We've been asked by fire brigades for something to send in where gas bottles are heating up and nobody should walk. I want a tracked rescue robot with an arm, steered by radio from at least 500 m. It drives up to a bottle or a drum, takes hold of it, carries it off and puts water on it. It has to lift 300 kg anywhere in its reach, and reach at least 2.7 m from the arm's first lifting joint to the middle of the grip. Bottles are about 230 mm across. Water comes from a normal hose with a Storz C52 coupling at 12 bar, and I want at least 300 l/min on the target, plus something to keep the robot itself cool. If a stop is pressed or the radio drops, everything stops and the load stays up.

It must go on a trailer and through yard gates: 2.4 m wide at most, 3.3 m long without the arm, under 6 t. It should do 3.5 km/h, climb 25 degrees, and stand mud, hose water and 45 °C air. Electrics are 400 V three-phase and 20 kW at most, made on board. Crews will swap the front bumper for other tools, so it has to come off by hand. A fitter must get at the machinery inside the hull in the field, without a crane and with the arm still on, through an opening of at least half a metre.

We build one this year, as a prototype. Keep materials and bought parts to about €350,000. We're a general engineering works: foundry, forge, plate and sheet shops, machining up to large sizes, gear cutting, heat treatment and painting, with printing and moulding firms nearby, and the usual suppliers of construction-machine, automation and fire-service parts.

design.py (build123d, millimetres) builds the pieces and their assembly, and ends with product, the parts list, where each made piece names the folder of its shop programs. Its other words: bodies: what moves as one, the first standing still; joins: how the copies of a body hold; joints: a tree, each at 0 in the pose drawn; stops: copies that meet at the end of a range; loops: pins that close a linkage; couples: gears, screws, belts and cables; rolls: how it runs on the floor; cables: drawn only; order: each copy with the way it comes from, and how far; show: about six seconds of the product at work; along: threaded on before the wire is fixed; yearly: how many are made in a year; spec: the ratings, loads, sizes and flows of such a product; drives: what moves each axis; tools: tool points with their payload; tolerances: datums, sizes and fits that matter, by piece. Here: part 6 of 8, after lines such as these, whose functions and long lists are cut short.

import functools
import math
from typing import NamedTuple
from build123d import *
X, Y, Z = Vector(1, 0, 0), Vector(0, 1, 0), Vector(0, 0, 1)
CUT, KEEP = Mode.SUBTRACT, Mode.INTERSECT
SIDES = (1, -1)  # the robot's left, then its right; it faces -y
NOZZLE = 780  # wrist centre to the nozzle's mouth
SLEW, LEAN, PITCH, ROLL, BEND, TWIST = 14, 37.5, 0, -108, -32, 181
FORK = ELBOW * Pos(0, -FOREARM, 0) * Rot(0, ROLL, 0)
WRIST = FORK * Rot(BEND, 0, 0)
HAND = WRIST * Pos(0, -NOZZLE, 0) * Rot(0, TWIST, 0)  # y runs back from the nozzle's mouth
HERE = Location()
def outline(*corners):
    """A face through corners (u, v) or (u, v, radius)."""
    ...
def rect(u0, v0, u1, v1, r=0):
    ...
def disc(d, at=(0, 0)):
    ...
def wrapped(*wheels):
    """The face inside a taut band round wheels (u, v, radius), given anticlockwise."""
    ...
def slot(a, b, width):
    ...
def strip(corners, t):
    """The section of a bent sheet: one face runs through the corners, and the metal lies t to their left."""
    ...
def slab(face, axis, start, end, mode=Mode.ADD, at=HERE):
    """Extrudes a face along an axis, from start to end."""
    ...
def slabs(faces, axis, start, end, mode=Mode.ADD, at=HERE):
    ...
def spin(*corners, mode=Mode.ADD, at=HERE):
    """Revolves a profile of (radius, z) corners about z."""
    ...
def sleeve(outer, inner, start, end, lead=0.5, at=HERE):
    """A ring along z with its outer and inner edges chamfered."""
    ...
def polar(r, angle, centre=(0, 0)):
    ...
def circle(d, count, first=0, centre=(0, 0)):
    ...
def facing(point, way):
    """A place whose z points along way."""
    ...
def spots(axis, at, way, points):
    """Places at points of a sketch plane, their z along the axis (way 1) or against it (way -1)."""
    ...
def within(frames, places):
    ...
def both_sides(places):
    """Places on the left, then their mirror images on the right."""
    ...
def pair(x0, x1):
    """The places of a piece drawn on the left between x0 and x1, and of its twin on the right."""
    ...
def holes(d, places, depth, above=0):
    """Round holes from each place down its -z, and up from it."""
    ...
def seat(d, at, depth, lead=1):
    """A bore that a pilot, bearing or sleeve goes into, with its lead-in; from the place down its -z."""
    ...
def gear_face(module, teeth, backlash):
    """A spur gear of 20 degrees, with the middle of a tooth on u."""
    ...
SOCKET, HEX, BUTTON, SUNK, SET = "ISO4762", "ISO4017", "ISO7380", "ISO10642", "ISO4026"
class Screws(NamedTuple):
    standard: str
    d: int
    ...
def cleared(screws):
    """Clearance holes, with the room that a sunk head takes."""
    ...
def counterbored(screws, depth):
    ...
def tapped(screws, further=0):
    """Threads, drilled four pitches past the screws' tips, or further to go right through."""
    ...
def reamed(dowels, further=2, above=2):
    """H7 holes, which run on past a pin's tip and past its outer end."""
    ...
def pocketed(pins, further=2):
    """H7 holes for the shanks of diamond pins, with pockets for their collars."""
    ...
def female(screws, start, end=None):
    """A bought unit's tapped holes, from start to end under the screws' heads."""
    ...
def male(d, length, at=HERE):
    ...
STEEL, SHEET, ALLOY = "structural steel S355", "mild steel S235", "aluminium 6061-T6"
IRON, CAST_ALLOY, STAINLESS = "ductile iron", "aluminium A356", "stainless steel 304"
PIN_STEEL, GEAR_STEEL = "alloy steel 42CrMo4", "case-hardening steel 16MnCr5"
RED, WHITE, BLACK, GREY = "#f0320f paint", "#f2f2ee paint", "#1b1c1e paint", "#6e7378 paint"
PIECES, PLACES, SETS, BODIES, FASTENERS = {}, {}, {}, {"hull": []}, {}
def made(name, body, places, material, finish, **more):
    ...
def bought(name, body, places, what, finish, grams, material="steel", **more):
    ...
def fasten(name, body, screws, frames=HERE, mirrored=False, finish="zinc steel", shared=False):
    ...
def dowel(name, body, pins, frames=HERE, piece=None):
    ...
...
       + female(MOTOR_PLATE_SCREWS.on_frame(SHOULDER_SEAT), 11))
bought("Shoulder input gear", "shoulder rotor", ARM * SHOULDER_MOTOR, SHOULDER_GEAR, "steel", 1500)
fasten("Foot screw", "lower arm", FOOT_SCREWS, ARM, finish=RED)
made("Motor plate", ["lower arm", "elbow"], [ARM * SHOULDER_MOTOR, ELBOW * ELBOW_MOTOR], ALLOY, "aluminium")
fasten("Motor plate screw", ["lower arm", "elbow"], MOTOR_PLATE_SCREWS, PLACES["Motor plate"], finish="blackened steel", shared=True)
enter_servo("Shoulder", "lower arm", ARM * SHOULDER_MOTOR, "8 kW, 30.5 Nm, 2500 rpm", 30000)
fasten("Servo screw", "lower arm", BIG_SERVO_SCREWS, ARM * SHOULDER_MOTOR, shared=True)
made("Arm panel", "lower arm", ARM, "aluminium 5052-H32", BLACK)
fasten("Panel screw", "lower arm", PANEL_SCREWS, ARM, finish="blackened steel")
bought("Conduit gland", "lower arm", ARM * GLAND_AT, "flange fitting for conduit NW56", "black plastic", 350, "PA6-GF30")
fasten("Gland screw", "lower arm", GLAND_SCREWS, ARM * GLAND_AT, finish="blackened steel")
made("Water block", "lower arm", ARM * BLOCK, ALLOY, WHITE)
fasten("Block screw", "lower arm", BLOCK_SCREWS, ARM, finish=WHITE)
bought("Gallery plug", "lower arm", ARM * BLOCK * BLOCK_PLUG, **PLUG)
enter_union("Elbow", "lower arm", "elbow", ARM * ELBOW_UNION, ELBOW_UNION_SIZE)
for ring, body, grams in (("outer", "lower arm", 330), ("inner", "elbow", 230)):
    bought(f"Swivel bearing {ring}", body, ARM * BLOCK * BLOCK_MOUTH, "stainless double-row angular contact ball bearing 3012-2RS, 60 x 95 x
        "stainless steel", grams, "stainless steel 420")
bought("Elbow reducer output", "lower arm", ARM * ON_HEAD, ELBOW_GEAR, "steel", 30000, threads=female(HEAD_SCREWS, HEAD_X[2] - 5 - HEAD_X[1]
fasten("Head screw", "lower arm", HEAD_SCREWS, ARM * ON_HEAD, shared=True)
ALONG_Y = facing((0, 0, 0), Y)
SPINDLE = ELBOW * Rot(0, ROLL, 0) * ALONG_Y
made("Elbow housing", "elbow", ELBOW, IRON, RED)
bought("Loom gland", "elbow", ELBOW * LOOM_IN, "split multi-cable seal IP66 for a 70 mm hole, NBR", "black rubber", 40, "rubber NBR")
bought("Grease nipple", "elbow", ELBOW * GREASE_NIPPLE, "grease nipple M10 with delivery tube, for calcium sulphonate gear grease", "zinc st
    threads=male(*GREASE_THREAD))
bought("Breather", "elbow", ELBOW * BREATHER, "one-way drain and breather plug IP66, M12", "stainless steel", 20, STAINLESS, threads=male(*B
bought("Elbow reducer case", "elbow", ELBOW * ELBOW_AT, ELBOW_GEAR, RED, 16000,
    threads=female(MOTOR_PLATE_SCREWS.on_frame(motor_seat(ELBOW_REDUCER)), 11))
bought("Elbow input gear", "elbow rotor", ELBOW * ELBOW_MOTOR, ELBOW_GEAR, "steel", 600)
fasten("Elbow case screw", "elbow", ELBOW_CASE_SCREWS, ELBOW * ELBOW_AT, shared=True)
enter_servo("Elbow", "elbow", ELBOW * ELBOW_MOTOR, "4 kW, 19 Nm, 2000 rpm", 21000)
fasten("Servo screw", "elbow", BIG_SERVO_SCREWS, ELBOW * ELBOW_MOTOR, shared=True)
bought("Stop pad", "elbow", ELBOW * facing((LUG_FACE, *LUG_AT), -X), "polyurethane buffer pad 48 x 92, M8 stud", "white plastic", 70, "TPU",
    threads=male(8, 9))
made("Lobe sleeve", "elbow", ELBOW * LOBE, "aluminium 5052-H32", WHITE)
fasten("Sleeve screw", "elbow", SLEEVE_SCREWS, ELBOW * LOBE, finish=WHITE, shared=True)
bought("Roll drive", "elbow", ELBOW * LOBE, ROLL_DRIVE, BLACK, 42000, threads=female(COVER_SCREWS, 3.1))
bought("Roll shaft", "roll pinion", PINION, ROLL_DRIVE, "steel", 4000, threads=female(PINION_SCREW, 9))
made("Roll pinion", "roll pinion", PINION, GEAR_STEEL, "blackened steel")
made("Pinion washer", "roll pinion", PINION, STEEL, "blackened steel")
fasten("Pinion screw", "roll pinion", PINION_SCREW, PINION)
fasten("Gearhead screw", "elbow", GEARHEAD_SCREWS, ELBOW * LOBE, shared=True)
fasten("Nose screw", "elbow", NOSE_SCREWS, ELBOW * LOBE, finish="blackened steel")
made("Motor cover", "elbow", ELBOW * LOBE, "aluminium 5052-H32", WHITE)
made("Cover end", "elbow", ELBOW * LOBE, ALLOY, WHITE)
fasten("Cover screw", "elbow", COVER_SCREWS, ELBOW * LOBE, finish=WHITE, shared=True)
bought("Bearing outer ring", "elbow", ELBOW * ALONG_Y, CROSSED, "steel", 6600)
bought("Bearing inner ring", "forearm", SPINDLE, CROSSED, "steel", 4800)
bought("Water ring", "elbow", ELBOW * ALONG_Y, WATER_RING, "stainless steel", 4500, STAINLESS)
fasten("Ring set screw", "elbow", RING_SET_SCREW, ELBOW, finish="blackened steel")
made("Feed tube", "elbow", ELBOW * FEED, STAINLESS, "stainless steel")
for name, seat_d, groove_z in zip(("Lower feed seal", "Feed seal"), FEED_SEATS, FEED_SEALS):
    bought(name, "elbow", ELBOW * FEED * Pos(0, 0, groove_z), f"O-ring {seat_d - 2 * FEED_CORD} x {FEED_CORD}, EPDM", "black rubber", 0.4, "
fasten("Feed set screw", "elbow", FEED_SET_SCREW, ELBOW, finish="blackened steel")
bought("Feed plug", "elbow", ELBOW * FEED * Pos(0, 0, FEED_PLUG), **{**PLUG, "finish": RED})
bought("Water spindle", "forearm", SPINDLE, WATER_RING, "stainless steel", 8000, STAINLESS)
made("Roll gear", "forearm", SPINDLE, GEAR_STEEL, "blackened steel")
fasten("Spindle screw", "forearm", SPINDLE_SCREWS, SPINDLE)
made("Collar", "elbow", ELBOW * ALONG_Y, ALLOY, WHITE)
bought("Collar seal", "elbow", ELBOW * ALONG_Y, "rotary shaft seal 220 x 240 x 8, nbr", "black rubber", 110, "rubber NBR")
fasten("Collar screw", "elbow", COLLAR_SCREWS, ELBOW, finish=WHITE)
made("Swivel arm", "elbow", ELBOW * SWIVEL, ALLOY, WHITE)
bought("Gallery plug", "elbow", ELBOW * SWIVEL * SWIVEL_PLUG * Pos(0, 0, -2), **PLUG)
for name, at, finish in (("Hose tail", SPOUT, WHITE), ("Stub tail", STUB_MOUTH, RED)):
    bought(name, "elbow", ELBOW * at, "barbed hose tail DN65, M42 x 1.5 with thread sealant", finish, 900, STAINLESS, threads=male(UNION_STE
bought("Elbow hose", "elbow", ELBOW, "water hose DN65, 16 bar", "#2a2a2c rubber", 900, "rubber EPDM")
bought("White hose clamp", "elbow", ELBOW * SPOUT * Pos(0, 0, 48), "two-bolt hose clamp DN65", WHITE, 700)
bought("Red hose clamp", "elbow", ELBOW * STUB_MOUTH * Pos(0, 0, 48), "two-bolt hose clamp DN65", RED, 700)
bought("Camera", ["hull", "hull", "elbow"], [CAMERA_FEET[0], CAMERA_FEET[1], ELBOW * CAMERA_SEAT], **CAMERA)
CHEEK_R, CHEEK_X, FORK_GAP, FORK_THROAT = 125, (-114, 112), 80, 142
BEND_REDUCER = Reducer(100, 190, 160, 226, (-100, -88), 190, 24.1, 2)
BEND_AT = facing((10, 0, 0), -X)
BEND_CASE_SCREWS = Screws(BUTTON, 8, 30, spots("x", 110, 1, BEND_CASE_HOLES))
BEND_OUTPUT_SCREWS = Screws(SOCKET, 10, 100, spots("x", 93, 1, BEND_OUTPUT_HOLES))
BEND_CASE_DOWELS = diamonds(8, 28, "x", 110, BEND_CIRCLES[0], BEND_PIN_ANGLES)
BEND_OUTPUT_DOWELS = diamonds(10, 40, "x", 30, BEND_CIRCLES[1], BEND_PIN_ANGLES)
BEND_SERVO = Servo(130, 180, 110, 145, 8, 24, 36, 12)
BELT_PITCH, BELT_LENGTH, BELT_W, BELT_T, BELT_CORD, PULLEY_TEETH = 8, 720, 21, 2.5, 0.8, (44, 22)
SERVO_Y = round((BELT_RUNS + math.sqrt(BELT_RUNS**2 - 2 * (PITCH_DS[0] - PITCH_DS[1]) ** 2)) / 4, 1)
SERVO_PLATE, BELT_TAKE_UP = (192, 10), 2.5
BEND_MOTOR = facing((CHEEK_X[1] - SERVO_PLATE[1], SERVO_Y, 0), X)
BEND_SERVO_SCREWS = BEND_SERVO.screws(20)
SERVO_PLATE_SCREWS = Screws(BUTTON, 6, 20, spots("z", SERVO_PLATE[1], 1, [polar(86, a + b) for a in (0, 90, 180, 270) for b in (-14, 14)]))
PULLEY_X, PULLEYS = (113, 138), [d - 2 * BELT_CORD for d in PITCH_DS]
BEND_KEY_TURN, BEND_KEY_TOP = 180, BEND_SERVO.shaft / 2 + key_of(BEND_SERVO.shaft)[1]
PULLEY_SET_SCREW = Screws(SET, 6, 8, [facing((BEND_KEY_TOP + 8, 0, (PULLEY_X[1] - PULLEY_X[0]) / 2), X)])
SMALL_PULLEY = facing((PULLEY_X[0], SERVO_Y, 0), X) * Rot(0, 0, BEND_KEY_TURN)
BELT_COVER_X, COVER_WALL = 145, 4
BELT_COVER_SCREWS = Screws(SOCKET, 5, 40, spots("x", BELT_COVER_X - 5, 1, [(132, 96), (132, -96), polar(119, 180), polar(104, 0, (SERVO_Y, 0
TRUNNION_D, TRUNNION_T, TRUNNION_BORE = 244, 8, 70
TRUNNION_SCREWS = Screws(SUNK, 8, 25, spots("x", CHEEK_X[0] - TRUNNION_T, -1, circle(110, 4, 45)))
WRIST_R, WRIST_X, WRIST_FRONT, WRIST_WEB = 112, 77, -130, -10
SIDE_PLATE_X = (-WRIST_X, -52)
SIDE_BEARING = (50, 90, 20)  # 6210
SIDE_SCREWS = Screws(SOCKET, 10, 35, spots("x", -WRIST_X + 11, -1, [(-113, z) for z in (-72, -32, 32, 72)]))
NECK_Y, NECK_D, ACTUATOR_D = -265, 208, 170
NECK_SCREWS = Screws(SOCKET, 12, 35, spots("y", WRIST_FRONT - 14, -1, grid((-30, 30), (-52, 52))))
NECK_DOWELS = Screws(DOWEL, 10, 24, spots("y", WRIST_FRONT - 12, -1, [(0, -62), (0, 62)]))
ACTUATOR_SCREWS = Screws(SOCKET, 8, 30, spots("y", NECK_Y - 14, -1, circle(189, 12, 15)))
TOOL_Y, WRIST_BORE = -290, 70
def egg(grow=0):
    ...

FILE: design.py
def make_bend_case():
    r = BEND_REDUCER
    with BuildPart() as case:
        spin((80.1, -6), (94, -6), (94.97, -7), (94.97, r.flange_z[1]), (r.flange / 2, r.flange_z[1]), (r.flange / 2, -r.length), (80.1, -r.length),
            (80.1, -30.2), (84.1, -30.2), (84.1, -17.8), (80.1, -17.8))
        cleared(BEND_CASE_SCREWS.seen_from(BEND_AT))
        reamed(BEND_CASE_DOWELS.seen_from(BEND_AT))
    return case.part


def make_bend_output():
    with BuildPart() as output:
        reducer_output(BEND_REDUCER)
        holes(34.2, [Pos(0, 0, -39.8)], 20.4)
        counterbored(BEND_OUTPUT_SCREWS.seen_from(BEND_AT), 20)
        reamed(BEND_OUTPUT_DOWELS.seen_from(BEND_AT))
    return output.part


def make_bend_input():
    with BuildPart() as shaft:
        sleeve(24, 0, 10 - PULLEY_X[1], -10)
        sleeve(34, 0, -60, -40)
        slab(keyed(24), "z", 13 - PULLEY_X[1], 8 - PULLEY_X[0])
    return shaft.part


def make_pulley(d, set_screw=None):
    """With one flange: the large pulley's lies inside and the small one's outside, so the belt goes on without being bent or levered."""
    width = PULLEY_X[1] - PULLEY_X[0]
    rim = (width + BELT_W) / 2 + 0.5
    with BuildPart() as pulley:
        spin((0, 0), (d / 2 - 0.5, 0), (d / 2, 0.5), (d / 2, rim), (d / 2 + 5, rim), (d / 2 + 5, width), (0, width))
        slab(keyed(24, 0.02, tight=0 if set_screw else 0.04), "z", 0, width, CUT)
        if set_screw:
            holes(set_screw.d, set_screw.places, set_screw.length, d / 2)
    return pulley.part


def make_belt():
    loop = lambda grow: wrapped((0, 0, PULLEYS[0] / 2 + grow), (SERVO_Y, 0, PULLEYS[1] / 2 + grow))
    with BuildPart() as belt:
        slab(loop(BELT_T) - loop(0), "x", (sum(PULLEY_X) - BELT_W) / 2, (sum(PULLEY_X) + BELT_W) / 2)
    return belt.part


def make_servo_plate():
    """Slides on its slots to tension the belt."""
    with BuildPart() as plate:
        sleeve(SERVO_PLATE[0], BEND_SERVO.spigot, 0, SERVO_PLATE[1])
        tapped(BEND_SERVO_SCREWS)
        slabs([slot((u - BELT_TAKE_UP, v), (u + BELT_TAKE_UP, v), 7) for u, v, _ in (at.position for at in SERVO_PLATE_SCREWS.places)], "z", 0,
            SERVO_PLATE[1], CUT)
    return plate.part


def make_belt_cover():
    with BuildPart() as cover:
        slab(egg(), "x", CHEEK_X[1], BELT_COVER_X)
        slab(wrapped((0, 0, 112), (SERVO_Y, 0, 56)) + disc(188, (SERVO_Y, 0)), "x", CHEEK_X[1], BELT_COVER_X - COVER_WALL, CUT)
        counterbored(BELT_COVER_SCREWS, 5)
    return cover.part


def make_trunnion():
    """The round cap on the right cheek, whose journal carries the wrist's support bearing. z = 0 is the cheek's face."""
    shoulder, tip = CHEEK_X[0] + WRIST_X, CHEEK_X[0] + WRIST_X - SIDE_BEARING[2]
    with BuildPart() as cap:
        spin((0, TRUNNION_T), (TRUNNION_D / 2 - 3, TRUNNION_T), (TRUNNION_D / 2, TRUNNION_T - 3), (TRUNNION_D / 2, 0), (TRUNNION_BORE / 2 - 0.02, 0),
            (TRUNNION_BORE / 2 - 0.02, shoulder + 4), (29, shoulder + 3), (29, shoulder),
             (SIDE_BEARING[0] / 2, shoulder), (SIDE_BEARING[0] / 2, tip + 1), (SIDE_BEARING[0] / 2 - 1, tip), (0, tip))
        holes(14, [Pos(0, 0, TRUNNION_T)], TRUNNION_T - tip)  # for the puller
        cleared(TRUNNION_SCREWS.seen_from(TRUNNION))
    return cap.part


TRUNNION = facing((CHEEK_X[0], 0, 0), -X)


def wrist_outline():
    return outline((WRIST_FRONT, -88), (-30, -WRIST_R, 100), (WRIST_R, -WRIST_R, WRIST_R), (WRIST_R, WRIST_R, WRIST_R), (-30, WRIST_R, 100),
        (WRIST_FRONT, 88))


def make_wrist_body():
    with BuildPart() as body:
        slab(wrist_outline(), "x", SIDE_PLATE_X[1], WRIST_X)
        slab(rect(-96, -150, 150, 150), "x", SIDE_PLATE_X[1], WRIST_WEB, CUT)  # the hoses swing in here
        slab(disc(BEND_REDUCER.case + 4), "x", 14, WRIST_X, CUT)
        seat(BEND_REDUCER.output + 0.05, facing((14, 0, 0), X), 4)
        slab(rect(-140, -22, -80, 22, 11), "x", SIDE_PLATE_X[1], 8, CUT)
        for screws in (BEND_OUTPUT_SCREWS, SIDE_SCREWS, NECK_SCREWS):
            tapped(screws)
        pocketed(BEND_OUTPUT_DOWELS)
        reamed(NECK_DOWELS)
    return body.part


def make_side_plate():
    with BuildPart() as plate:
        slab(wrist_outline() - disc(SIDE_BEARING[1] - 10), "x", *SIDE_PLATE_X)
        seat(SIDE_BEARING[1] - 0.02, facing((-WRIST_X, 0, 0), -X), SIDE_BEARING[2])
        counterbored(SIDE_SCREWS, 11)
    return plate.part


def make_side_bearing(outer):
    bore, outside, width = SIDE_BEARING
    race = lambda r: [(r, 0), (r, 6), (r + 3, width / 2), (r, width - 6), (r, width)]
    with BuildPart() as ring:
        spin(*race(34.05), (outside / 2, width), (outside / 2, 0)) if outer else spin(*race(33.95), (bore / 2, width), (bore / 2, 0))
    return ring.part


def make_neck():
    with BuildPart() as neck:
        r, room = NECK_D / 2, ACTUATOR_D / 2
        spin((WRIST_BORE / 2 + 5, WRIST_FRONT), (79, WRIST_FRONT), (r, WRIST_FRONT - 38, 20), (r, NECK_Y + 1), (r - 1, NECK_Y), (room + 1, NECK_Y),
            (room, NECK_Y + 1), (room, WRIST_FRONT - 28),
             (73, WRIST_FRONT - 14), (WRIST_BORE / 2 + 5, WRIST_FRONT - 14), at=ALONG_Y)
        cleared(NECK_SCREWS)
        reamed(NECK_DOWELS, above=3)
        tapped(ACTUATOR_SCREWS)
    return neck.part


def make_actuator_case():
    with BuildPart() as case:
        r, rear = ACTUATOR_D / 2 - 0.03, WRIST_FRONT - 30
        spin((42.1, rear), (r - 2, rear), (r, rear - 2), (r, NECK_Y), (NECK_D / 2, NECK_Y), (NECK_D / 2, NECK_Y - 14), (76.1, NECK_Y - 14),
            (76.1, NECK_Y - 2), (79.1, NECK_Y - 2), (79.1, NECK_Y + 10), (42.1, NECK_Y + 10), at=ALONG_Y)
        cleared(ACTUATOR_SCREWS)
    return case.part


def make_actuator_output():
    with BuildPart() as output:
        rear = WRIST_FRONT - 30
        spin((WRIST_BORE / 2, rear), (42, rear), (42, NECK_Y + 9.8), (79, NECK_Y + 9.8), (79, NECK_Y - 1.8), (76, NECK_Y - 1.8), (76, TOOL_Y),
            (WRIST_BORE / 2, TOOL_Y), at=ALONG_Y)
        tapped(TOOL_SCREWS.on_frame(Pos(0, -NOZZLE, 0)))
    return output.part


BASE_Y = NOZZLE + TOOL_Y  # in the hand's frame
TOOL_SCREWS = Screws(SOCKET, 10, 35, spots("y", BASE_Y - 20, -1, circle(125, 6, 30)))  # the bolt circle of ISO 9409-1-125
BEND_GEAR = f"compact cycloidal reducer 225:1 with input shaft: {rating('bend')}"
ACTUATOR = "hollow-shaft servo actuator 400 V 1 kW with cycloidal reducer 320:1, crossed rollers, 24 V brake and encoder: 0.9 kNm, and 2.4 kNm of tilting moment"
SIDE_BALLS = "ball bearing 6210-2RS, 50 x 90 x 20"
made("Root ring", "forearm", SPINDLE, ALLOY, WHITE)
bought("Root seal", "forearm", FORK, "split multi-cable seal IP66 for a 150 mm hole, NBR", "black rubber", 400, "rubber NBR")
made("Forearm tube", "forearm", FORK, ALLOY, WHITE)
made("Fork", "forearm", FORK, CAST_ALLOY, WHITE)
bought("Bend reducer case", "forearm", FORK * BEND_AT, BEND_GEAR, "steel", 6500)
bought("Bend reducer output", "wrist", WRIST * BEND_AT, BEND_GEAR, "steel", 12000)
bought("Bend input shaft", "bend input", FORK * BEND_AT, BEND_GEAR, "steel", 500)
fasten("Bend case screw", "forearm", BEND_CASE_SCREWS, FORK)
fasten("Bend output screw", "wrist", BEND_OUTPUT_SCREWS, WRIST)
dowel("Bend case dowel", "forearm", BEND_CASE_DOWELS, FORK)
dowel("Bend output dowel", "wrist", BEND_OUTPUT_DOWELS, WRIST, "Diamond pin")
made("Servo plate", "forearm", FORK * BEND_MOTOR, ALLOY, "aluminium")
fasten("Servo plate screw", "forearm", SERVO_PLATE_SCREWS, FORK * BEND_MOTOR)
enter_servo("Bend", "forearm", FORK * BEND_MOTOR, "3 kW, 9.5 Nm, 3000 rpm", 10000, BEND_KEY_TURN)
fasten("Bend servo screw", "forearm", BEND_SERVO_SCREWS, FORK * BEND_MOTOR, shared=True)
PULLEY = "timing pulley 8MGT-21, {} teeth, one flange, 24 bore with keyway"
bought("Large pulley", "bend input", FORK * facing((PULLEY_X[1], 0, 0), -X), PULLEY.format(PULLEY_TEETH[0]), "aluminium", 620, "aluminium")
bought("Small pulley", "bend rotor", FORK * SMALL_PULLEY, PULLEY.format(PULLEY_TEETH[1]) + " and a tapped hole over it", "steel", 370,
    threads=female(PULLEY_SET_SCREW, BEND_KEY_TOP + PULLEY_SET_SCREW.length - PULLEYS[1] / 2, PULLEY_SET_SCREW.length))
fasten("Pulley set screw", "bend rotor", PULLEY_SET_SCREW, FORK * SMALL_PULLEY, finish="blackened steel")
bought("Belt", "forearm", FORK, f"timing belt 8MGT-{BELT_LENGTH}-{BELT_W}, polyurethane with carbon cords", "black rubber", 70, "TPU")
made("Belt cover", "forearm", FORK, ALLOY, WHITE)
fasten("Belt cover screw", "forearm", BELT_COVER_SCREWS, FORK, finish=WHITE)
made("Trunnion", "forearm", FORK * TRUNNION, "aluminium 7075-T6", WHITE)
fasten("Trunnion screw", "forearm", TRUNNION_SCREWS, FORK, finish=WHITE)
made("Wrist body", "wrist", WRIST, ALLOY, WHITE)
made("Side plate", "wrist", WRIST, ALLOY, WHITE)
fasten("Side screw", "wrist", SIDE_SCREWS, WRIST, shared=True)
bought("Side bearing outer", "wrist", WRIST * facing((-WRIST_X, 0, 0), X), SIDE_BALLS, "steel", 280)
bought("Side bearing inner", "forearm", FORK * facing((-WRIST_X, 0, 0), X), SIDE_BALLS, "steel", 180)
made("Neck", "wrist", WRIST, ALLOY, WHITE)
fasten("Neck screw", "wrist", NECK_SCREWS, WRIST, shared=True)
dowel("Plate dowel", "wrist", NECK_DOWELS, WRIST)
bought("Twist actuator", "wrist", WRIST, ACTUATOR, WHITE, 11000)
bought("Twist output", "hand", WRIST * Rot(0, TWIST, 0), ACTUATOR, "steel", 5000, threads=female(TOOL_SCREWS.on_frame(Pos(0, -NOZZLE, 0)), 20))
fasten("Actuator screw", "wrist", ACTUATOR_SCREWS, WRIST, finish=WHITE)

# ======================================================================================================================
# Hand: the water runs through its core. A finger's frame has z outward and x along its hinge; two fingers swivel.
# ======================================================================================================================
CORE_D, CORE_BORE = 76, 60
PALM_Y, SPIDER_Y = (82, 97), (413, 433)
KNUCKLE, KNUCKLE_R, FINGER_PIN = (62, 100), 22, 20  # y, z
HEEL = polar(70, 50, KNUCKLE)
EYE_SLOT = (27, HEEL[1] - 58, HEEL[1] + 44)  # in the spine, for the rod's eye and its swing: wide, from z to z
ANCHOR = (387, 165)  # the cylinder's rear pin
FINGER_RAM = Ram(40, 25, 110, 275, 50, 20, 40, 25, 24, 18, 32)
FINGER_W, KNUCKLE_W, BAR_X = 100, 52, (27, 39)
PAD_CENTRE, PAD_R, PAD_T, BLADE_T = (-297, 202), 360, 5, 14
PAD_ARC, TIP_ARC, SPINE_END = (-11, 32.5), (32.8, 41), 38.5
SWIVEL_MODULE, SWIVEL_TEETH, SWIVEL_BACKLASH, SWIVEL_FACE = 2.5, (20, 46), 0.1, 20
SPREAD = 120
SHAFT_X = SWIVEL_MODULE * SWIVEL_TEETH[1] / 2
OFFSET = (KNUCKLE[1] * math.sin(math.radians(SPREAD)) - SHAFT_X) * 2  # from a finger's middle to its swivel shaft
FINGERS = [HERE, Rot(0, SPREAD, 0), Rot(0, -SPREAD, 0)]
SHAFT_Z = (FINGERS[1] * Pos(OFFSET, 0, KNUCKLE[1])).position.Z
SHAFTS = [(side * SHAFT_X, SHAFT_Z) for side in SIDES]
SHAFT_D, SHAFT_BUSH, LUG_YS, SWIVEL_LUG_T, LUG_Z = 25, 28, (140, 392), 20, 130
LUG_NOTCH = (FINGER_RAM.tube + 4, (0, 148))  # in the lugs, for the cylinder, which swings down as its finger shuts
SHAFT_PIN, GEAR_HUB, SWIVEL_TUBE = (10, 40), (42, 20), (38, 6)
JOURNAL, PALM_BUSH, PALM_EYE = 20, 23, 37  # the shaft's front end
# Each swivel has a bolt of its own, which locks it at 0, 30 and 60 degrees and keeps the grip's twist (450 Nm, 11 kN) off the teeth
SWING, BOLT_D, BOLT_PISTON, BOLT_STROKE, BOLT_R, BOLT_BEARING = 60, 16, 26, 14, 40, 185
BOLT_HOLE = BOLT_D + 0.1
SWIVEL_LOCKS = both_sides(spots("y", SPIDER_Y[0], -1, [polar(BOLT_R, BOLT_BEARING, SHAFTS[0])]))
MOTOR_BEARING = 244  # from the left shaft, anticlockwise
SWIVEL_MOTOR = polar(SWIVEL_MODULE * sum(SWIVEL_TEETH) / 2, MOTOR_BEARING, SHAFTS[0])
SWIVEL_MOTOR_SCREWS = Screws(SUNK, 5, 30, spots("y", SPIDER_Y[1], 1, circle(40, 4, 45, SWIVEL_MOTOR)))
GEAR_AT = SPIDER_Y[1] + 1
SHIELDS = [Rot(0, 180, 0), Rot(0, -60, 0)]  # over the swivel motor, and over the manifold
SHIELD_W, SHIELD_Z = 116, [(124, 160, 208), (92, 140, 190)]  # of each: its inner edge, its first bend and its back
CHEEK_LOW, CHEEK_END = (140, 110), 260  # z of each shield's cheeks, and the y where they end
SHIELD_SCREWS = [Screws(BUTTON, 6, 12,
    [facing((0, PALM_Y[0] - SHEET_T, edge + 16), -Y), *spots("z", back + SHEET_T, 1, [(x, sum(SPIDER_Y) / 2) for x in (-14, 14)])])
    for edge, _, back in SHIELD_Z]
THROTTLE = Rot(0, 60, 0)
THROTTLE_SCREWS = Screws(SOCKET, 6, 25, spots("y", PALM_Y[0], -1, [(-12, 105), (12, 105)]))
KNOBS = [facing((0, PALM_Y[1], z), -Y) for z in (140, 174)]
MANIFOLD_SCREWS = Screws(SOCKET, 8, 35, spots("y", SPIDER_Y[1], 1, [(0, 100), (0, 148)]))
RING_D, RING_FLOOR = 165, 64
NOZZLE_THREAD, FERRULE_D = 42, 38  # the hose is crimped on the nozzle outside, and goes in with it through the palm's thread
RING_SCREWS = Screws(SOCKET, 6, 25, spots("y", RING_FLOOR + 6, -1, circle(76, 4, 45)))


def ray(frame, half, reach, r=8):
    """A tongue of the palm or the spider toward a frame's z."""
    turn = -math.degrees(math.atan2(*(lambda v: (v.X, v.Z))(Plane(frame).z_dir)))
    return Rot(0, 0, turn) * outline((-half, 0), (half, 0), (half, reach, r), (-half, reach, r))


def make_hand_flange():
    with BuildPart() as flange:
        sleeve(152, CORE_BORE, BASE_Y - 20, BASE_Y, 1, ALONG_Y)
        sleeve(WRIST_BORE - 0.05, CORE_BORE, BASE_Y - 3, BASE_Y + 6, 0.8, ALONG_Y)  # the pilot
        cleared(TOOL_SCREWS)
    return flange.part


CORE_WAY, CORE_WAY_D = SHIELDS[1] * Pos(0, 185, CORE_D / 2), 34  # for the oil hoses and the leads


def make_core():
    with BuildPart() as core:
        slab(disc(CORE_D) - disc(CORE_BORE), "y", PALM_Y[1], BASE_Y - 20)
        holes(CORE_WAY_D, [CORE_WAY], 20)
    return core.part


def make_palm():
    with BuildPart() as palm:
        slab(disc(124) + slot(*SHAFTS, PALM_EYE) + ray(SHIELDS[0], 44, SHIELD_Z[0][1] - 6) + ray(SHIELDS[1], 30, SHIELD_Z[1][1] - 6)
            + ray(THROTTLE, 30, 120), "y", *PALM_Y)
        holes(PALM_BUSH, spots("y", PALM_Y[0], -1, SHAFTS), 15)
        holes(NOZZLE_THREAD, spots("y", PALM_Y[0], -1, [(0, 0)]), 15)
        tapped(RING_SCREWS)
        holes(6, [frame * screws.places[0] for frame, screws in zip(SHIELDS, SHIELD_SCREWS)], 20)
        cleared(THROTTLE_SCREWS.on_frame(THROTTLE))
    return palm.part


def make_spider():
    with BuildPart() as spider:
        slab(disc(172) + slot(*SHAFTS, 54) + disc(62, SWIVEL_MOTOR) + ray(SHIELDS[0], 30, SHIELD_Z[0][2]) + ray(SHIELDS[1], 30, SHIELD_Z[1][2])
            - disc(CORE_D + 0.3), "y", *SPIDER_Y)
        holes(SHAFT_BUSH, spots("y", SPIDER_Y[0], -1, SHAFTS), 20)
        holes(17, spots("y", SPIDER_Y[0], -1, [SWIVEL_MOTOR]), 20)
        holes(20.5, TOOL_SCREWS.places, 0, 60)  # for the key
        holes(22, SWIVEL_LOCKS, 20)
        cleared(SWIVEL_MOTOR_SCREWS)
        cleared(MANIFOLD_SCREWS.on_frame(SHIELDS[1]))
        for frame, screws in zip(SHIELDS, SHIELD_SCREWS):
            tapped(screws._replace(places=within([frame], screws.places[1:])))
    return spider.part


def make_finger_bar():
    (y, z), r, top, rear = KNUCKLE, KNUCKLE_R, ANCHOR[1] + 25, LUG_YS[1] + SWIVEL_LUG_T
    with BuildPart() as bar:
        slab(outline((y - r, z - r, r), (108, z - r, 20), (LUG_YS[0] - 1, 112, 20), (LUG_YS[0] - 1, LUG_Z), (rear, LUG_Z), (rear, top, 20),
            (330, top, 60), (270, 178, 60), (100, 184, 20), (88, z + r, 6), (y - r, z + r, r)), "x", *BAR_X)
        holes(FINGER_PIN + 0.05, spots("x", BAR_X[1], 1, [KNUCKLE, ANCHOR]), 12)
    return bar.part


def make_end_plate():
    """Ties a finger's two bars together behind its cylinder."""
    with BuildPart() as plate:
        slab(disc(120, (0, ANCHOR[1] + 10)), "y", LUG_YS[1] + SWIVEL_LUG_T, LUG_YS[1] + SWIVEL_LUG_T + 6)
    return plate.part


def make_fixed_lug():
    with BuildPart() as lug:
        slab(outline((-20, 20), (20, 20), (BAR_X[1] + 6, 115, 20), (BAR_X[1] + 6, LUG_Z), (-BAR_X[1] - 6, LUG_Z), (-BAR_X[1] - 6, 115, 20))
            - disc(CORE_D + 0.3) - disc(*LUG_NOTCH), "y", 0, 20)
        holes(20.5, spots("y", 0, -1, [(0, 62.5)]), 20)  # for the key
    return lug.part


def make_swivel_lug(pinned):
    shaft, half = (OFFSET, KNUCKLE[1]), SWIVEL_LUG_T / 2
    with BuildPart() as lug:
        slab(outline((-BAR_X[1] - 4, LUG_Z), (-BAR_X[1] - 4, LUG_Z - 20, 6), (OFFSET - 5, KNUCKLE[1] - 22, 30), (OFFSET + 22, KNUCKLE[1] - 22, 20),
            (OFFSET + 22, LUG_Z, 22)), "y", -half, half)
        holes(SHAFT_D + 0.02, spots("y", -half, -1, [shaft]), SWIVEL_LUG_T)
        if not pinned:
            slab(disc(*LUG_NOTCH), "y", -half, half, CUT)
        else:
            holes(SHAFT_PIN[0], spots("z", LUG_Z, 1, [(OFFSET, 0)]), 60)
    return lug.part


def make_swivel_tube():
    """Ties a carrier's two lugs together against the twist of the grip."""
    d, wall = SWIVEL_TUBE
    with BuildPart() as tube:
        slab(disc(d) - disc(d - 2 * wall), "z", LUG_YS[0] + SWIVEL_LUG_T, LUG_YS[1])
    return tube.part


SHAFT_END = GEAR_AT + SWIVEL_FACE + GEAR_HUB[1]
SHAFT_PINS = [LUG_YS[1] + SWIVEL_LUG_T / 2, SHAFT_END - GEAR_HUB[1] / 2]


def make_swivel_shaft():
    with BuildPart() as shaft:
        sleeve(JOURNAL - 0.02, 0, PALM_Y[0] - 2, PALM_Y[1] + 5, 1)
        sleeve(SHAFT_D - 0.02, 0, PALM_Y[1] + 1, SHAFT_END + 3, 1)
        holes(SHAFT_PIN[0], spots("y", 0, 1, [(0, y) for y in SHAFT_PINS]), 20, 20)
    return shaft.part


def make_shaft_pin():
    d, length = SHAFT_PIN
    with BuildPart() as pin:
        sleeve(d + 0.02, 0, -length / 2, length / 2, 0.8)  # m6
    return pin.part


GEAR_LEAD = 90 / SWIVEL_TEETH[1]  # the pin lies a quarter of a tooth off, so that two like gears mesh


def make_swivel_gear():
    with BuildPart() as gear:
        slab(gear_face(SWIVEL_MODULE, SWIVEL_TEETH[1], SWIVEL_BACKLASH), "z", GEAR_AT, GEAR_AT + SWIVEL_FACE)
        r, web = GEAR_HUB[0] / 2, GEAR_AT + SWIVEL_FACE
        spin((0, GEAR_AT), (r + 2, GEAR_AT), (r + 2, web), (r, web, 1), (r, SHAFT_END), (0, SHAFT_END))
        slab(disc(SHAFT_D + 0.02), "z", GEAR_AT, SHAFT_END, CUT)
        holes(SHAFT_PIN[0], within([Rot(0, 0, GEAR_LEAD)], spots("y", 0, 1, [(0, SHAFT_PINS[1])])), 25, 25)
        locked = [SPREAD + BOLT_BEARING + a for a in (0, SWING / 2, SWING)]
        holes(BOLT_HOLE, spots("z", GEAR_AT, -1, [polar(BOLT_R, GEAR_LEAD + turn) for a in locked for turn in (-a, a - 180)]), SWIVEL_FACE)  # left, right
    return gear.part


def make_lock_cylinder():
    """Its spring drives the bolt into its gear, and oil draws it back. z = 0 is the spider's face."""
    with BuildPart() as cylinder:
        sleeve(32, 0, 0, 70, 1)
        sleeve(22, 0, -19, 2)
        holes(BOLT_D + 0.05, [HERE], 19, 5)
        holes(BOLT_PISTON + 0.1, [Pos(0, 0, 5)], 0, 10.2 + BOLT_STROKE)
    return cylinder.part


def make_lock_bolt():
    with BuildPart() as bolt:
        sleeve(BOLT_D, 0, SPIDER_Y[0] - SPIDER_Y[1] - BOLT_STROKE, 8, 1.5)
        sleeve(BOLT_PISTON, 0, 5, 15)
    return bolt.part


def make_swivel_pinion():
    with BuildPart() as pinion:
        slab(gear_face(SWIVEL_MODULE, SWIVEL_TEETH[0], SWIVEL_BACKLASH) - keyed(12, 0.02, tight=0.02), "z", GEAR_AT, GEAR_AT + SWIVEL_FACE)
    return pinion.part


def make_swivel_motor():
    with BuildPart() as motor:
        spin((0, SPIDER_Y[0] - 190), (22, SPIDER_Y[0] - 190), (24, SPIDER_Y[0] - 95), (26, SPIDER_Y[0] - 93), (26, SPIDER_Y[0]), (6.05, SPIDER_Y[0]),
            (6.05, SPIDER_Y[0] - 19.8), (9.1, SPIDER_Y[0] - 19.8), (9.1, SPIDER_Y[0] - 30.2), (0, SPIDER_Y[0] - 30.2))
        tapped(SWIVEL_MOTOR_SCREWS.seen_from(MOTOR_AT))
    return motor.part


def make_swivel_motor_shaft():
    with BuildPart() as shaft:
        sleeve(12, 0, SPIDER_Y[0] - 30, GEAR_AT + SWIVEL_FACE)
        sleeve(18, 0, SPIDER_Y[0] - 30, SPIDER_Y[0] - 20)
        slab(keyed(12), "z", GEAR_AT + 2, GEAR_AT + SWIVEL_FACE - 2)
    return shaft.part


MOTOR_AT = facing((SWIVEL_MOTOR[0], 0, SWIVEL_MOTOR[1]), Y)


def band(r0, r1, arc):
    """A piece of a ring about the centre of a finger's curve."""
    at = lambda r, a: Vector(*polar(r, a, PAD_CENTRE))
    rim = lambda r: Edge.make_three_point_arc(at(r, arc[0]), at(r, sum(arc) / 2), at(r, arc[1]))
    return Face(Wire([rim(r0), Edge.make_line(at(r0, arc[1]), at(r1, arc[1])), rim(r1), Edge.make_line(at(r1, arc[0]), at(r0, arc[0]))]))


def on_pad(angle, x=0, depth=0):
    """A place on a finger's gripping face."""
    return facing((x, *polar(PAD_R + depth, angle, PAD_CENTRE)), (0, *polar(-1, angle)))


PAD_SCREWS = Screws(SUNK, 5, 16, [on_pad(a, x, 0.5) for a in (-6.5, 2, 10.5, 19, 27.5) for x in (-34, 34)])
TIP_SCREWS = Screws(SOCKET, 6, 25, [on_pad(36, x, 6) for x in (-14, 14)])


def curve(r, angle):
    return polar(r, angle, PAD_CENTRE)


def rolled_plate(inner, t, width, corner, arc):
    """A plate with round corners, rolled to a finger's curve."""
    slab(band(inner, inner + t, arc), "x", -width / 2, width / 2)
    fillet(edges().filter_by(lambda e: abs(e.length - t) < 1e-3), corner)


def make_finger_blade():
    with BuildPart() as blade:
        rolled_plate(PAD_R + PAD_T, BLADE_T, FINGER_W, 24, PAD_ARC)
        holes(PAD_SCREWS.d, PAD_SCREWS.places, 20)
    return blade.part

def make_finger_spine():
    back = PAD_R + PAD_T + BLADE_T
    rib = outline(KNUCKLE, HEEL, (*curve(back + 40, 4), 200), (*curve(back + 26, 22), 300), curve(back + 13, SPINE_END), curve(back - 20, SPINE_END),
        curve(back - 20, 10))
    with BuildPart() as spine:
        slab(rib + wrapped((*KNUCKLE, KNUCKLE_R), (*HEEL, 22)) - band(back - 60, back, (PAD_ARC[0] - 0.3, 45)), "x", -KNUCKLE_W / 2, KNUCKLE_W / 2)
        slab(rect(-EYE_SLOT[0] / 2, EYE_SLOT[1], EYE_SLOT[0] / 2, EYE_SLOT[2], 6.5), "y", HEEL[0] - 22, 200, CUT)
        holes(FINGER_PIN + 3, spots("x", 0, 1, [KNUCKLE]), 30, 30)
        holes(FINGER_PIN - 0.02, spots("x", 0, 1, [HEEL]), 30, 30)
        holes(TIP_SCREWS.d, TIP_SCREWS.places, 32)
    return spine.part


def make_finger_pad():
    with BuildPart() as pad:
        rolled_plate(PAD_R, PAD_T, FINGER_W - 8, 20, (PAD_ARC[0] + 0.6, PAD_ARC[1] - 0.6))
        holes(8.5, PAD_SCREWS.places, PAD_T + 1, 2)  # the heads draw themselves in under the rubber's face
    return pad.part


def make_finger_tip():
    back = PAD_R + PAD_T + BLADE_T
    with BuildPart() as tip:
        slab(outline(curve(PAD_R - 2, TIP_ARC[0]), (*curve(PAD_R - 14, 39.5), 6), (*curve(PAD_R - 6, TIP_ARC[1]), 4),
            (*curve(back + 4, TIP_ARC[1]), 10), (*curve(back + 21, 39), 10), curve(back + 25, TIP_ARC[0])), "x", -42, 42)
        chamfer([e for e in tip.edges() if abs(e.center().X) > 41.9], 3)
        slab(outline(*(curve(r, a) for r,
            a in ((back, TIP_ARC[0] - 0.1), (back, SPINE_END + 0.1), (back + 19, SPINE_END + 0.1), (back + 19, TIP_ARC[0] - 0.1)))), "x",
            -KNUCKLE_W / 2 - 0.4, KNUCKLE_W / 2 + 0.4, CUT)
        counterbored(TIP_SCREWS, 30)
    return tip.part


def make_finger_pin():
    grip, r = 2 * BAR_X[1], FINGER_PIN / 2 - 0.01
    groove, tight, bar = -grip - 0.2, FINGER_PIN / 2 + 0.04, BAR_X[0] - BAR_X[1]  # under its head it is pressed into a bar
    with BuildPart() as pin:
        spin((0, 5), (14, 5), (15, 4), (15, 0), (tight, 0), (tight, bar + 1), (r, bar), (r, groove), (EXTERNAL_CIRCLIP_GROOVE / 2, groove),
            (EXTERNAL_CIRCLIP_GROOVE / 2, groove - 1.3), (r, groove - 1.3), (r, groove - 4), (r - 1, groove - 5), (0, groove - 5))
    return pin.part


def make_heel_pin():
    with BuildPart() as pin:
        sleeve(FINGER_PIN + 0.02, 0, -25, 25, 1)  # m6
    return pin.part


def make_eye_spacer():
    with BuildPart() as spacer:
        sleeve(30, FINGER_PIN + 0.3, FINGER_RAM.width / 2 + 0.3, BAR_X[0] - 0.2)
    return spacer.part


def make_shield(k):
    front, (edge, bend, back) = PALM_Y[0], SHIELD_Z[k]
    with BuildPart() as shield:
        slab(strip([(front, edge), (front, bend, 4), (front + back - bend, back, 4), (SPIDER_Y[1] + 10, back)], SHEET_T), "x", -SHIELD_W / 2,
            SHIELD_W / 2)
        cleared(SHIELD_SCREWS[k])
    return shield.part


def make_shield_cheek(k):
    front, (_, bend, back), low = PALM_Y[0], SHIELD_Z[k], CHEEK_LOW[k]
    with BuildPart() as cheek:
        slab(outline((front, low), (front, bend, 4), (front + back - bend, back, 4), (CHEEK_END, back), (CHEEK_END - 30, low, 10)), "x",
            SHIELD_W / 2 - SHEET_T, SHIELD_W / 2)
    return cheek.part


def make_manifold():
    with BuildPart() as manifold:
        slab(rect(-34, 78, 34, 162, 4), "y", SPIDER_Y[0] - 200, SPIDER_Y[0])
        slabs([disc(36, (0, SPIDER_Y[0] - y)) for y in (65, 115, 165)], "z", 45, 184)  # the solenoids
        tapped(MANIFOLD_SCREWS)
    return manifold.part


def make_throttle():
    with BuildPart() as block:
        slabs([rect(-26, 88, 26, 125, 4), rect(-44, 123, 26, 157, 4), rect(-26, 157, 44, 191, 4)], "y", PALM_Y[1], PALM_Y[1] + 60)
        tapped(THROTTLE_SCREWS)
        holes(8, KNOBS, 14)
    return block.part


def make_knob():
    with BuildPart() as knob:
        spin((0, -10), (4, -10), (4, 0), (7, 0), (7, 14), (0, 14))
        slab(outline(*((*polar(13 if k % 2 else 10.5, 22.5 * k), 1.5) for k in range(16))), "z", 14, 28)
    return knob.part


def make_nozzle_ring():
    with BuildPart() as ring:
        r = RING_D / 2
        spin((54, 0), (r, 0, 12), (r, 36), (60, 58), (60, PALM_Y[0]), (NOZZLE_THREAD / 2 + 1, PALM_Y[0]), (NOZZLE_THREAD / 2 + 1, RING_FLOOR),
            (50, RING_FLOOR), (50, 4), at=ALONG_Y)
        counterbored(RING_SCREWS, 6)
    return ring.part


def make_nozzle():
    with BuildPart() as nozzle:
        spin((11, PALM_Y[1] + 45), (FERRULE_D / 2, PALM_Y[1] + 45), (FERRULE_D / 2, PALM_Y[1] + 8), (16, PALM_Y[1] + 8), (16, PALM_Y[1]),
            (NOZZLE_THREAD / 2, PALM_Y[1]), (NOZZLE_THREAD / 2, RING_FLOOR), (30, RING_FLOOR), (44, 50), (44, 6), (40, 4), (36, 6), (30, 24), (22, 24),
            (13.5, 50), (13.5, PALM_Y[1]), (11, PALM_Y[1] + 6), at=ALONG_Y)
        slabs([Rot(0, 0, a) * rect(27, -2, 37, 2) for a in range(0, 360, 20)], "y", 10, 26)  # the fog teeth
        spin((0, 14), (15, 16), (15, 20), (5, 30), (5, 62), (0, 66), at=ALONG_Y)  # the baffle on its vanes
        slabs([Rot(0, 0, a) * rect(0, -1, 15, 1) for a in (0, 120, 240)], "y", 52, 62)
    return nozzle.part


def mesh(teeth, phase, bearing, other):
    """The phase of a gear of other teeth that lies toward bearing from a gear with a tooth at phase."""
    return bearing + 180 + 180 / other - (phase - bearing) * teeth / other


def gear_place(at, phase):
    """On an axis along y through (x, z), turned anticlockwise as (x, z) is drawn."""
    return facing((at[0], 0, at[1]), Y) * Rot(0, 0, -phase)


def swivel_lugs(y):
    return [frame * Pos(0, y + SWIVEL_LUG_T / 2, 0) * Rot(0, 0, turn) for frame, turn in zip(ON_FINGERS[1:], (0, 180))]


CARRIERS = ["hand", "left carrier", "right carrier"]
FINGER_BODIES = [f"finger {k}" for k in (1, 2, 3)]
ON_FINGERS = within([HAND], FINGERS)
ROD_WAY = Vector(0, HEEL[0] - ANCHOR[0], HEEL[1] - ANCHOR[1])
FINGER_RAMS = within(ON_FINGERS, [Plane((0, *ANCHOR), x_dir=ROD_WAY, z_dir=ROD_WAY.cross(X)).location])
FINGER_CYLINDER = f"hydraulic cylinder 40/25 x {FINGER_RAM.stroke}, eye ends for 20 mm pins, 180 bar"
PINION_PHASE = mesh(SWIVEL_TEETH[1], GEAR_LEAD - SPREAD, MOTOR_BEARING, SWIVEL_TEETH[0])
SWIVEL_GEARMOTOR = "planetary gear motor 24 V 120 W, 52 mm, 290:1, 45 Nm, with brake and encoder"
LOCK_CYLINDER = f"hydraulic locking cylinder {BOLT_PISTON}/{BOLT_D} x {BOLT_STROKE}, spring applied, hardened bolt, M22 x 1.5, 180 bar"
BOLTS = ["lock bolt", "second lock bolt"]
FINGER_PINS = within(ON_FINGERS, spots("x", BAR_X[1], 1, [KNUCKLE, ANCHOR]))
made("Hand flange", "hand", HAND, STEEL, WHITE)
made("Core", "hand", HAND, STEEL, WHITE)
made("Palm", "hand", HAND, STEEL, WHITE)
made("Spider", "hand", HAND, STEEL, WHITE)
made("Fixed lug", "hand", [HAND * Pos(0, y, 0) for y in (LUG_YS[0], LUG_YS[1] - 40)], STEEL, WHITE)
made("Finger bar", CARRIERS, within(ON_FINGERS, pair(*BAR_X)), STEEL, WHITE)
made("End plate", CARRIERS, ON_FINGERS, STEEL, WHITE)
made("Front lug", CARRIERS[1:], swivel_lugs(LUG_YS[0]), STEEL, WHITE)
made("Rear lug", CARRIERS[1:], swivel_lugs(LUG_YS[1]), STEEL, WHITE)
fasten("Tool screw", "hand", TOOL_SCREWS, HAND, shared=True)
bought("Palm bush", "hand", within([HAND], spots("y", PALM_Y[0], 1, SHAFTS)), "wrapped composite bush 20 x 23 x 15", "bronze", 11)
bought("Spider bush", "hand", within([HAND], spots("y", SPIDER_Y[0], 1, SHAFTS)), "wrapped composite bush 25 x 28 x 20", "bronze", 19)
made("Swivel shaft", CARRIERS[1:], [frame * facing((side * OFFSET, 0, KNUCKLE[1]), Y) for frame, side in zip(ON_FINGERS[1:], SIDES)], PIN_STEEL,
    "zinc steel")

made("Swivel tube", CARRIERS[1:], PLACES["Swivel shaft"], STEEL, WHITE)
made("Swivel gear", CARRIERS[1:], within(PLACES["Swivel shaft"], [Rot(0, 0, -GEAR_LEAD)]), GEAR_STEEL, "zinc steel")
bought("Shaft pin", CARRIERS[1:], within(PLACES["Swivel shaft"], spots("y", 0, 1, [(0, y) for y in SHAFT_PINS])),
    "hardened dowel pin ISO 8734 10 x 40", "steel", 24)
bought("Lock cylinder", "hand", within([HAND], SWIVEL_LOCKS), LOCK_CYLINDER, "blackened steel", 380, threads=male(22, 19))
bought("Lock bolt", BOLTS, PLACES["Lock cylinder"], LOCK_CYLINDER, "steel", 100)
bought("Swivel motor", "hand", HAND * MOTOR_AT, SWIVEL_GEARMOTOR, BLACK, 1900, threads=female(SWIVEL_MOTOR_SCREWS.seen_from(MOTOR_AT), 20))
bought("Swivel motor shaft", "swivel pinion", HAND * gear_place(SWIVEL_MOTOR, PINION_PHASE), SWIVEL_GEARMOTOR, "steel", 80)
made("Swivel pinion", "swivel pinion", PLACES["Swivel motor shaft"], GEAR_STEEL, "zinc steel")
fasten("Swivel motor screw", "hand", SWIVEL_MOTOR_SCREWS, HAND)
made("Finger spine", FINGER_BODIES, ON_FINGERS, STEEL, WHITE)
made("Finger blade", FINGER_BODIES, ON_FINGERS, STEEL, WHITE)
bought("Finger bush", FINGER_BODIES, within(ON_FINGERS, [facing((way * KNUCKLE_W / 2, *KNUCKLE), X * -way) for way in SIDES]),
    "wrapped composite bush 20 x 23 x 20", "bronze", 15)
made("Finger pad", FINGER_BODIES, ON_FINGERS, "rubber NBR", "#26272b rubber")
fasten("Pad screw", FINGER_BODIES, PAD_SCREWS, ON_FINGERS, finish="blackened steel")
made("Finger tip", FINGER_BODIES, ON_FINGERS, "PA12", "black plastic")
fasten("Tip screw", FINGER_BODIES, TIP_SCREWS, ON_FINGERS, finish="blackened steel")
bought("Finger barrel", [f"barrel {k}" for k in (1, 2, 3)], FINGER_RAMS, FINGER_CYLINDER, WHITE, 1900)
bought("Finger rod", [f"rod {k}" for k in (1, 2, 3)], [at * Pos(ROD_WAY.length - FINGER_RAM.closed, 0, 0) for at in FINGER_RAMS], FINGER_CYLINDER,
    "chrome", 1200)
bought("Heel pin", FINGER_BODIES, within(ON_FINGERS, spots("x", 0, 1, [HEEL])), "hardened dowel pin ISO 8734 20 x 50", "steel", 120)
made("Finger pin", CARRIERS, FINGER_PINS, PIN_STEEL, WHITE)
bought("Circlip", CARRIERS, [at * Pos(0, 0, -2 * BAR_X[1] - 1.45) for at in FINGER_PINS], "shaft circlip DIN 471 20 x 1.2, groove 19 x 1.3",
    "blackened steel", 1.3, "spring steel")
made("Eye spacer", CARRIERS, within(ON_FINGERS, [facing((0, *ANCHOR), X * way) for way in SIDES]), "phosphor bronze", "bronze")
bought("Manifold", "hand", HAND * SHIELDS[1],
    "hydraulic manifold 210 bar: three 4/3 valves with pressure reducers and pilot check valves, a 3/2 valve, solenoids 24 V 20 W", GREY, 5500,
    "aluminium", threads=female(MANIFOLD_SCREWS, 20))
fasten("Manifold screw", "hand", MANIFOLD_SCREWS, HAND * SHIELDS[1])
bought("Throttle", "hand", HAND * THROTTLE, "flow control block for three cylinders, with a throttle for each way, 210 bar", "#33363c paint", 1800,
    threads=female(THROTTLE_SCREWS, 15) + female(Screws(SOCKET, 8, 10, KNOBS), 0))
bought("Knob", "hand", within([HAND * THROTTLE], KNOBS), "throttle valve knob, M8", "#2f7fe0 plastic", 15, "PA6", threads=male(8, 10))
fasten("Throttle screw", "hand", THROTTLE_SCREWS, HAND * THROTTLE, shared=True)
made("Motor shield", "hand", HAND * SHIELDS[0], SHEET, RED)
made("Manifold shield", "hand", HAND * SHIELDS[1], SHEET, RED)
for name, frame in zip(("Motor cheek", "Manifold cheek"), SHIELDS):
    made(name, "hand", within([HAND * frame], pair(SHIELD_W / 2 - SHEET_T, SHIELD_W / 2)), SHEET, RED)
fasten("Shield screw", "hand", SHIELD_SCREWS[0]._replace(places=[frame * at for frame, screws in zip(SHIELDS, SHIELD_SCREWS)
    for at in screws.places]), HAND, finish="blackened steel")
made("Nozzle ring", "hand", HAND, ALLOY, WHITE)
fasten("Ring screw", "hand", RING_SCREWS, HAND, shared=True)
bought("Nozzle", "hand", HAND, "jet and fog nozzle 400 l/min at 6 bar, 16 bar, M42 x 1.5 with swivel tail DN25 and crimp ferrule", "chrome", 1500,
    STAINLESS, threads=male(NOZZLE_THREAD, 15, facing((0, PALM_Y[0], 0), -Y)))


# ======================================================================================================================
# What is joined to what
# ======================================================================================================================


def named(*names):
    """All copies of each piece or set, or the one copy that is named."""
    return [copy for name in names for copy in SETS.get(name, [name])]


def place_of(copy):
    name, k = copy.rsplit("-", 1)
    return PLACES[name][int(k) - 1]


def share(k, of, *names):
    """The k-th of so many equal shares of each piece's copies."""
    return [copy for name in names for copy in SETS[name][k * len(SETS[name]) // of:(k + 1) * len(SETS[name]) // of]]


def joined(kind, host, *guests):
    """Joins the copies of each guest to the copies of the host that they share out among."""
    a = named(*host) if isinstance(host, list) else named(host)
    lists = [named(*guest) if isinstance(guest, list) else named(guest) for guest in guests]
    return [[a[k * len(a) // max(len(a), len(b))], b[k * len(b) // max(len(a), len(b))], kind] for b in lists for k in range(max(len(a), len(b)))]


def lr(name):
    return [f"{name} left", f"{name} right"]


def numbered(name, *numbers):
    return [SETS[name][k - 1] for k in numbers]


MAIN_AXES = ("Slew", "Shoulder", "Elbow")
HUBS = [copy for k in (0, 1) for copy in share(k, 2, "Roller", "Rear idler hub", "Front idler hub")]
AXLES = [copy for k in (0, 1) for copy in share(k, 2, "Axle", "Front axle")]
IDLER_HUBS = [hub for hub in HUBS if "idler" in hub]
INNER_GUIDES, OUTER_GUIDES = numbered("Yoke guide", 3, 4, 5, 6), numbered("Yoke guide", 1, 2, 7, 8)
WELDS = [  # MAG fillets on steel, TIG on aluminium
    ("Hull side", "Hull tub", "Sill", "Ledge", "Tab", "Ear post", "Ram clevis", "Cabinet post", "Frame spacer", "Bay strut", "Sill gusset"),
    ("Sill", "Sill rib", "Sill gusset"), ("Yoke", "Axle seat"),
    ("Hull side-1", "Rail", "Floor rib", "Sill rib", "Cooler duct"), ("Hull side", "Fender bracket"),
    ("Hull side-2", "Rail", "Floor rib", "Sill rib", "Cooler duct", "Prop pin", "Inlet bracket"),
    ("Hull tub", "Bearer", "Floor rib", "Carrier pad"),
    ("Ear post", "Pivot ear"),
    ("Frame plate", "Frame spacer", "Frame top", "Frame web", INNER_GUIDES), (lr("Guard"), OUTER_GUIDES),
    (IDLER_HUBS, "Idler disc"), ("Tank shell", "Tank base", "Tank wall", "Tank end", "Tank boss"), ("Tank wall", "Tank base", "Tank end"),
    ("Tank base", "Tank end"), ("Hull tub", "Battery tray"), ("Fender", "Fender lip", "Fender angle"), ("Hood", lr("Hood side")),
    ("Bumper", "Bumper cap", "Hoop", "Inner bumper lug", "Outer bumper lug"), ("Hoop", "Hoop lug"), ("Carrier", "Hitch", "Carrier arm"),
    ("Carrier arm", "Carrier foot"),
    (lr("Cabinet wall"), lr("Cabinet roof"), lr("Cabinet back"), "Cabinet arch"),
    (lr("Cabinet roof"), lr("Cabinet back"), "Cabinet arch"), (lr("Cabinet back"), "Cabinet arch"),
    ("Cabinet face", lr("Cabinet roof"), lr("Cabinet back"), "Cabinet arch", "Hinge pin"),
    ("Door", "Hinge socket", numbered("Earth stud", 1, 3), "Door frame"),
    (lr("Cabinet wall"), numbered("Earth stud", 2, 4)),
    ("Deck plate", "Slew ring", "Deck beam", "Inner wall", "Bulkhead", "Deck nose", "Buffer block", "Prop seat"), ("Deck nose", "Deck foot"),
    ("Prop seat", "Prop cheek"),
    ("Inner wall", "Bulkhead", "Deck beam", "Wall cap", "Pivot hub", numbered("Ram boss", 1, 3)),
    (lr("Outer wall"), "Inner wall", "Wall cap", "Pivot hub", numbered("Ram boss", 2, 4)), ("Bulkhead", "Pipe stay"), ("Deck pipe", "Pipe stay"),
    ("Wall cap-1", "Conduit rail"),
    ("Arm right", "Arm front", "Arm back", "Foot shell", "Head ring", "Duct back"), ("Duct back", "Foot duct"), ("Head plate", "Head lug"),
    ("Arm left", "Arm front", "Arm back", "Arm gusset", "Head plate"),
    ("Foot ring", "Foot shell", "Arm front", "Arm back", "Arm left"),
    ("Head ring", "Head plate", "Arm front", "Arm back"), ("Motor cover", "Cover end"), ("Forearm tube", "Root ring", "Fork"),
    ("Core", "Hand flange", "Palm", "Spider", "Fixed lug"), ("Fixed lug-1", numbered("Finger bar", 1, 2)),
    ("Fixed lug-2", numbered("Finger bar", 1, 2)),
    ("Front lug", "Swivel tube", numbered("Finger bar", 3, 4, 5, 6)), ("Rear lug", "Swivel tube", numbered("Finger bar", 3, 4, 5, 6)),
    ("End plate", "Finger bar"), ("Finger spine", "Finger blade"), ("Motor shield", "Motor cheek"), ("Manifold shield", "Manifold cheek")]
PRESSED = [
    (HUBS, "Wheel bush", "Wheel seal"), ("Pivot hub", "Pivot bush"), ("Hull side", "Hull grommet"), ("Collar", "Collar seal"),
    ("Water block", "Swivel bearing outer"), ("Swivel arm", "Swivel bearing inner"), ("Elbow housing", "Loom gland"), ("Root ring", "Root seal"),
    ("Side plate", "Side bearing outer"), ("Trunnion", "Side bearing inner"), ("Bend input shaft", "Large pulley"),
    ("Palm", "Palm bush"), ("Spider", "Spider bush"), ("Finger spine", "Finger bush", "Heel pin"), ("Swivel shaft", "Shaft pin"),
    (numbered("Finger bar", 1, 3, 5), "Finger pin"), ("Swivel motor shaft", "Swivel pinion"),
    ("Slew plate", numbered("Plate dowel", 1)), ("Slew reducer case", numbered("Plate dowel", 2)),
    ("Slew reducer output", "Slew output dowel", "Slew output diamond"), ("Shoulder reducer output", "Drum dowel", "Drum diamond"), ("Drum lid", "Lid dowel"),
    ("Fork", "Bend case dowel"), ("Wrist body", "Bend output dowel"), ("Neck", share(1, 2, "Plate dowel")),
    ("Shoulder rotor", "Shoulder input gear"), ("Elbow rotor", "Elbow input gear")]
# Their dowel holes are drilled and reamed through both pieces while the screws clamp them; for this a bush on the brake's shaft centres the lid
REAMED_TOGETHER = [["Drum lid", "Column"], ["Neck", "Wrist body"]]
CRIMPED = [("Spray pipe", "Spray nozzle"), ("Riser", "Inlet valve", "Jet valve"), ("Upper riser", "Jet valve", "Hinge coupling-1"),
    ("Deck pipe", "Hinge coupling-2", "Slew coupling")]
CLAMPED = [("Battery-1", "Main fuse"), ("Spray pipe", "Spray tee", "Spray clamp"), ("Riser", numbered("Riser clamp", 1, 2), "Spray valve"),
    ("Upper riser", numbered("Riser clamp", 3, 4)),
    ("Conduit", "Deck conduit clamp"), ("Elbow hose", "White hose clamp", "Red hose clamp")]
GLUED = [("Door", "Door seal"), ("Hull side", "Motor gaiter"), ("Cooler duct", "Cooler seal")]
JOINS = [join for kind, rows in (("weld", WELDS), ("press", PRESSED), ("crimp", CRIMPED), ("clamp", CLAMPED), ("glue", GLUED),
    ("snap", [("Finger pin", "Circlip")])) for row in rows for join in joined(kind, *row)]

# ======================================================================================================================
# ======================================================================================================================


def xyz(vector):
    return [round(v, 6) for v in vector]


def turned(frame, way):
    return (frame * Location(Vector(way))).position - frame.position


def joint(name, base, moves, at, axis, travel=None, kind="hinge", **more):
    return {"name": name, "type": kind, "on": base, "moves": moves, "at": xyz(at.position), "axis": xyz(turned(at, axis)),
        **({"range": list(travel)} if travel else {}), **more}


def about(now, low, high):
    return low - now, high - now


def loop(rod, link, at, axis):
    return {"between": [rod, link], "at": xyz(at.position), "axis": xyz(turned(at, axis))}


def geared(follower, driver, ratio, *between, **more):
    return {"follows": follower, "drive": driver, "ratio": ratio, "between": named(*between), **more}
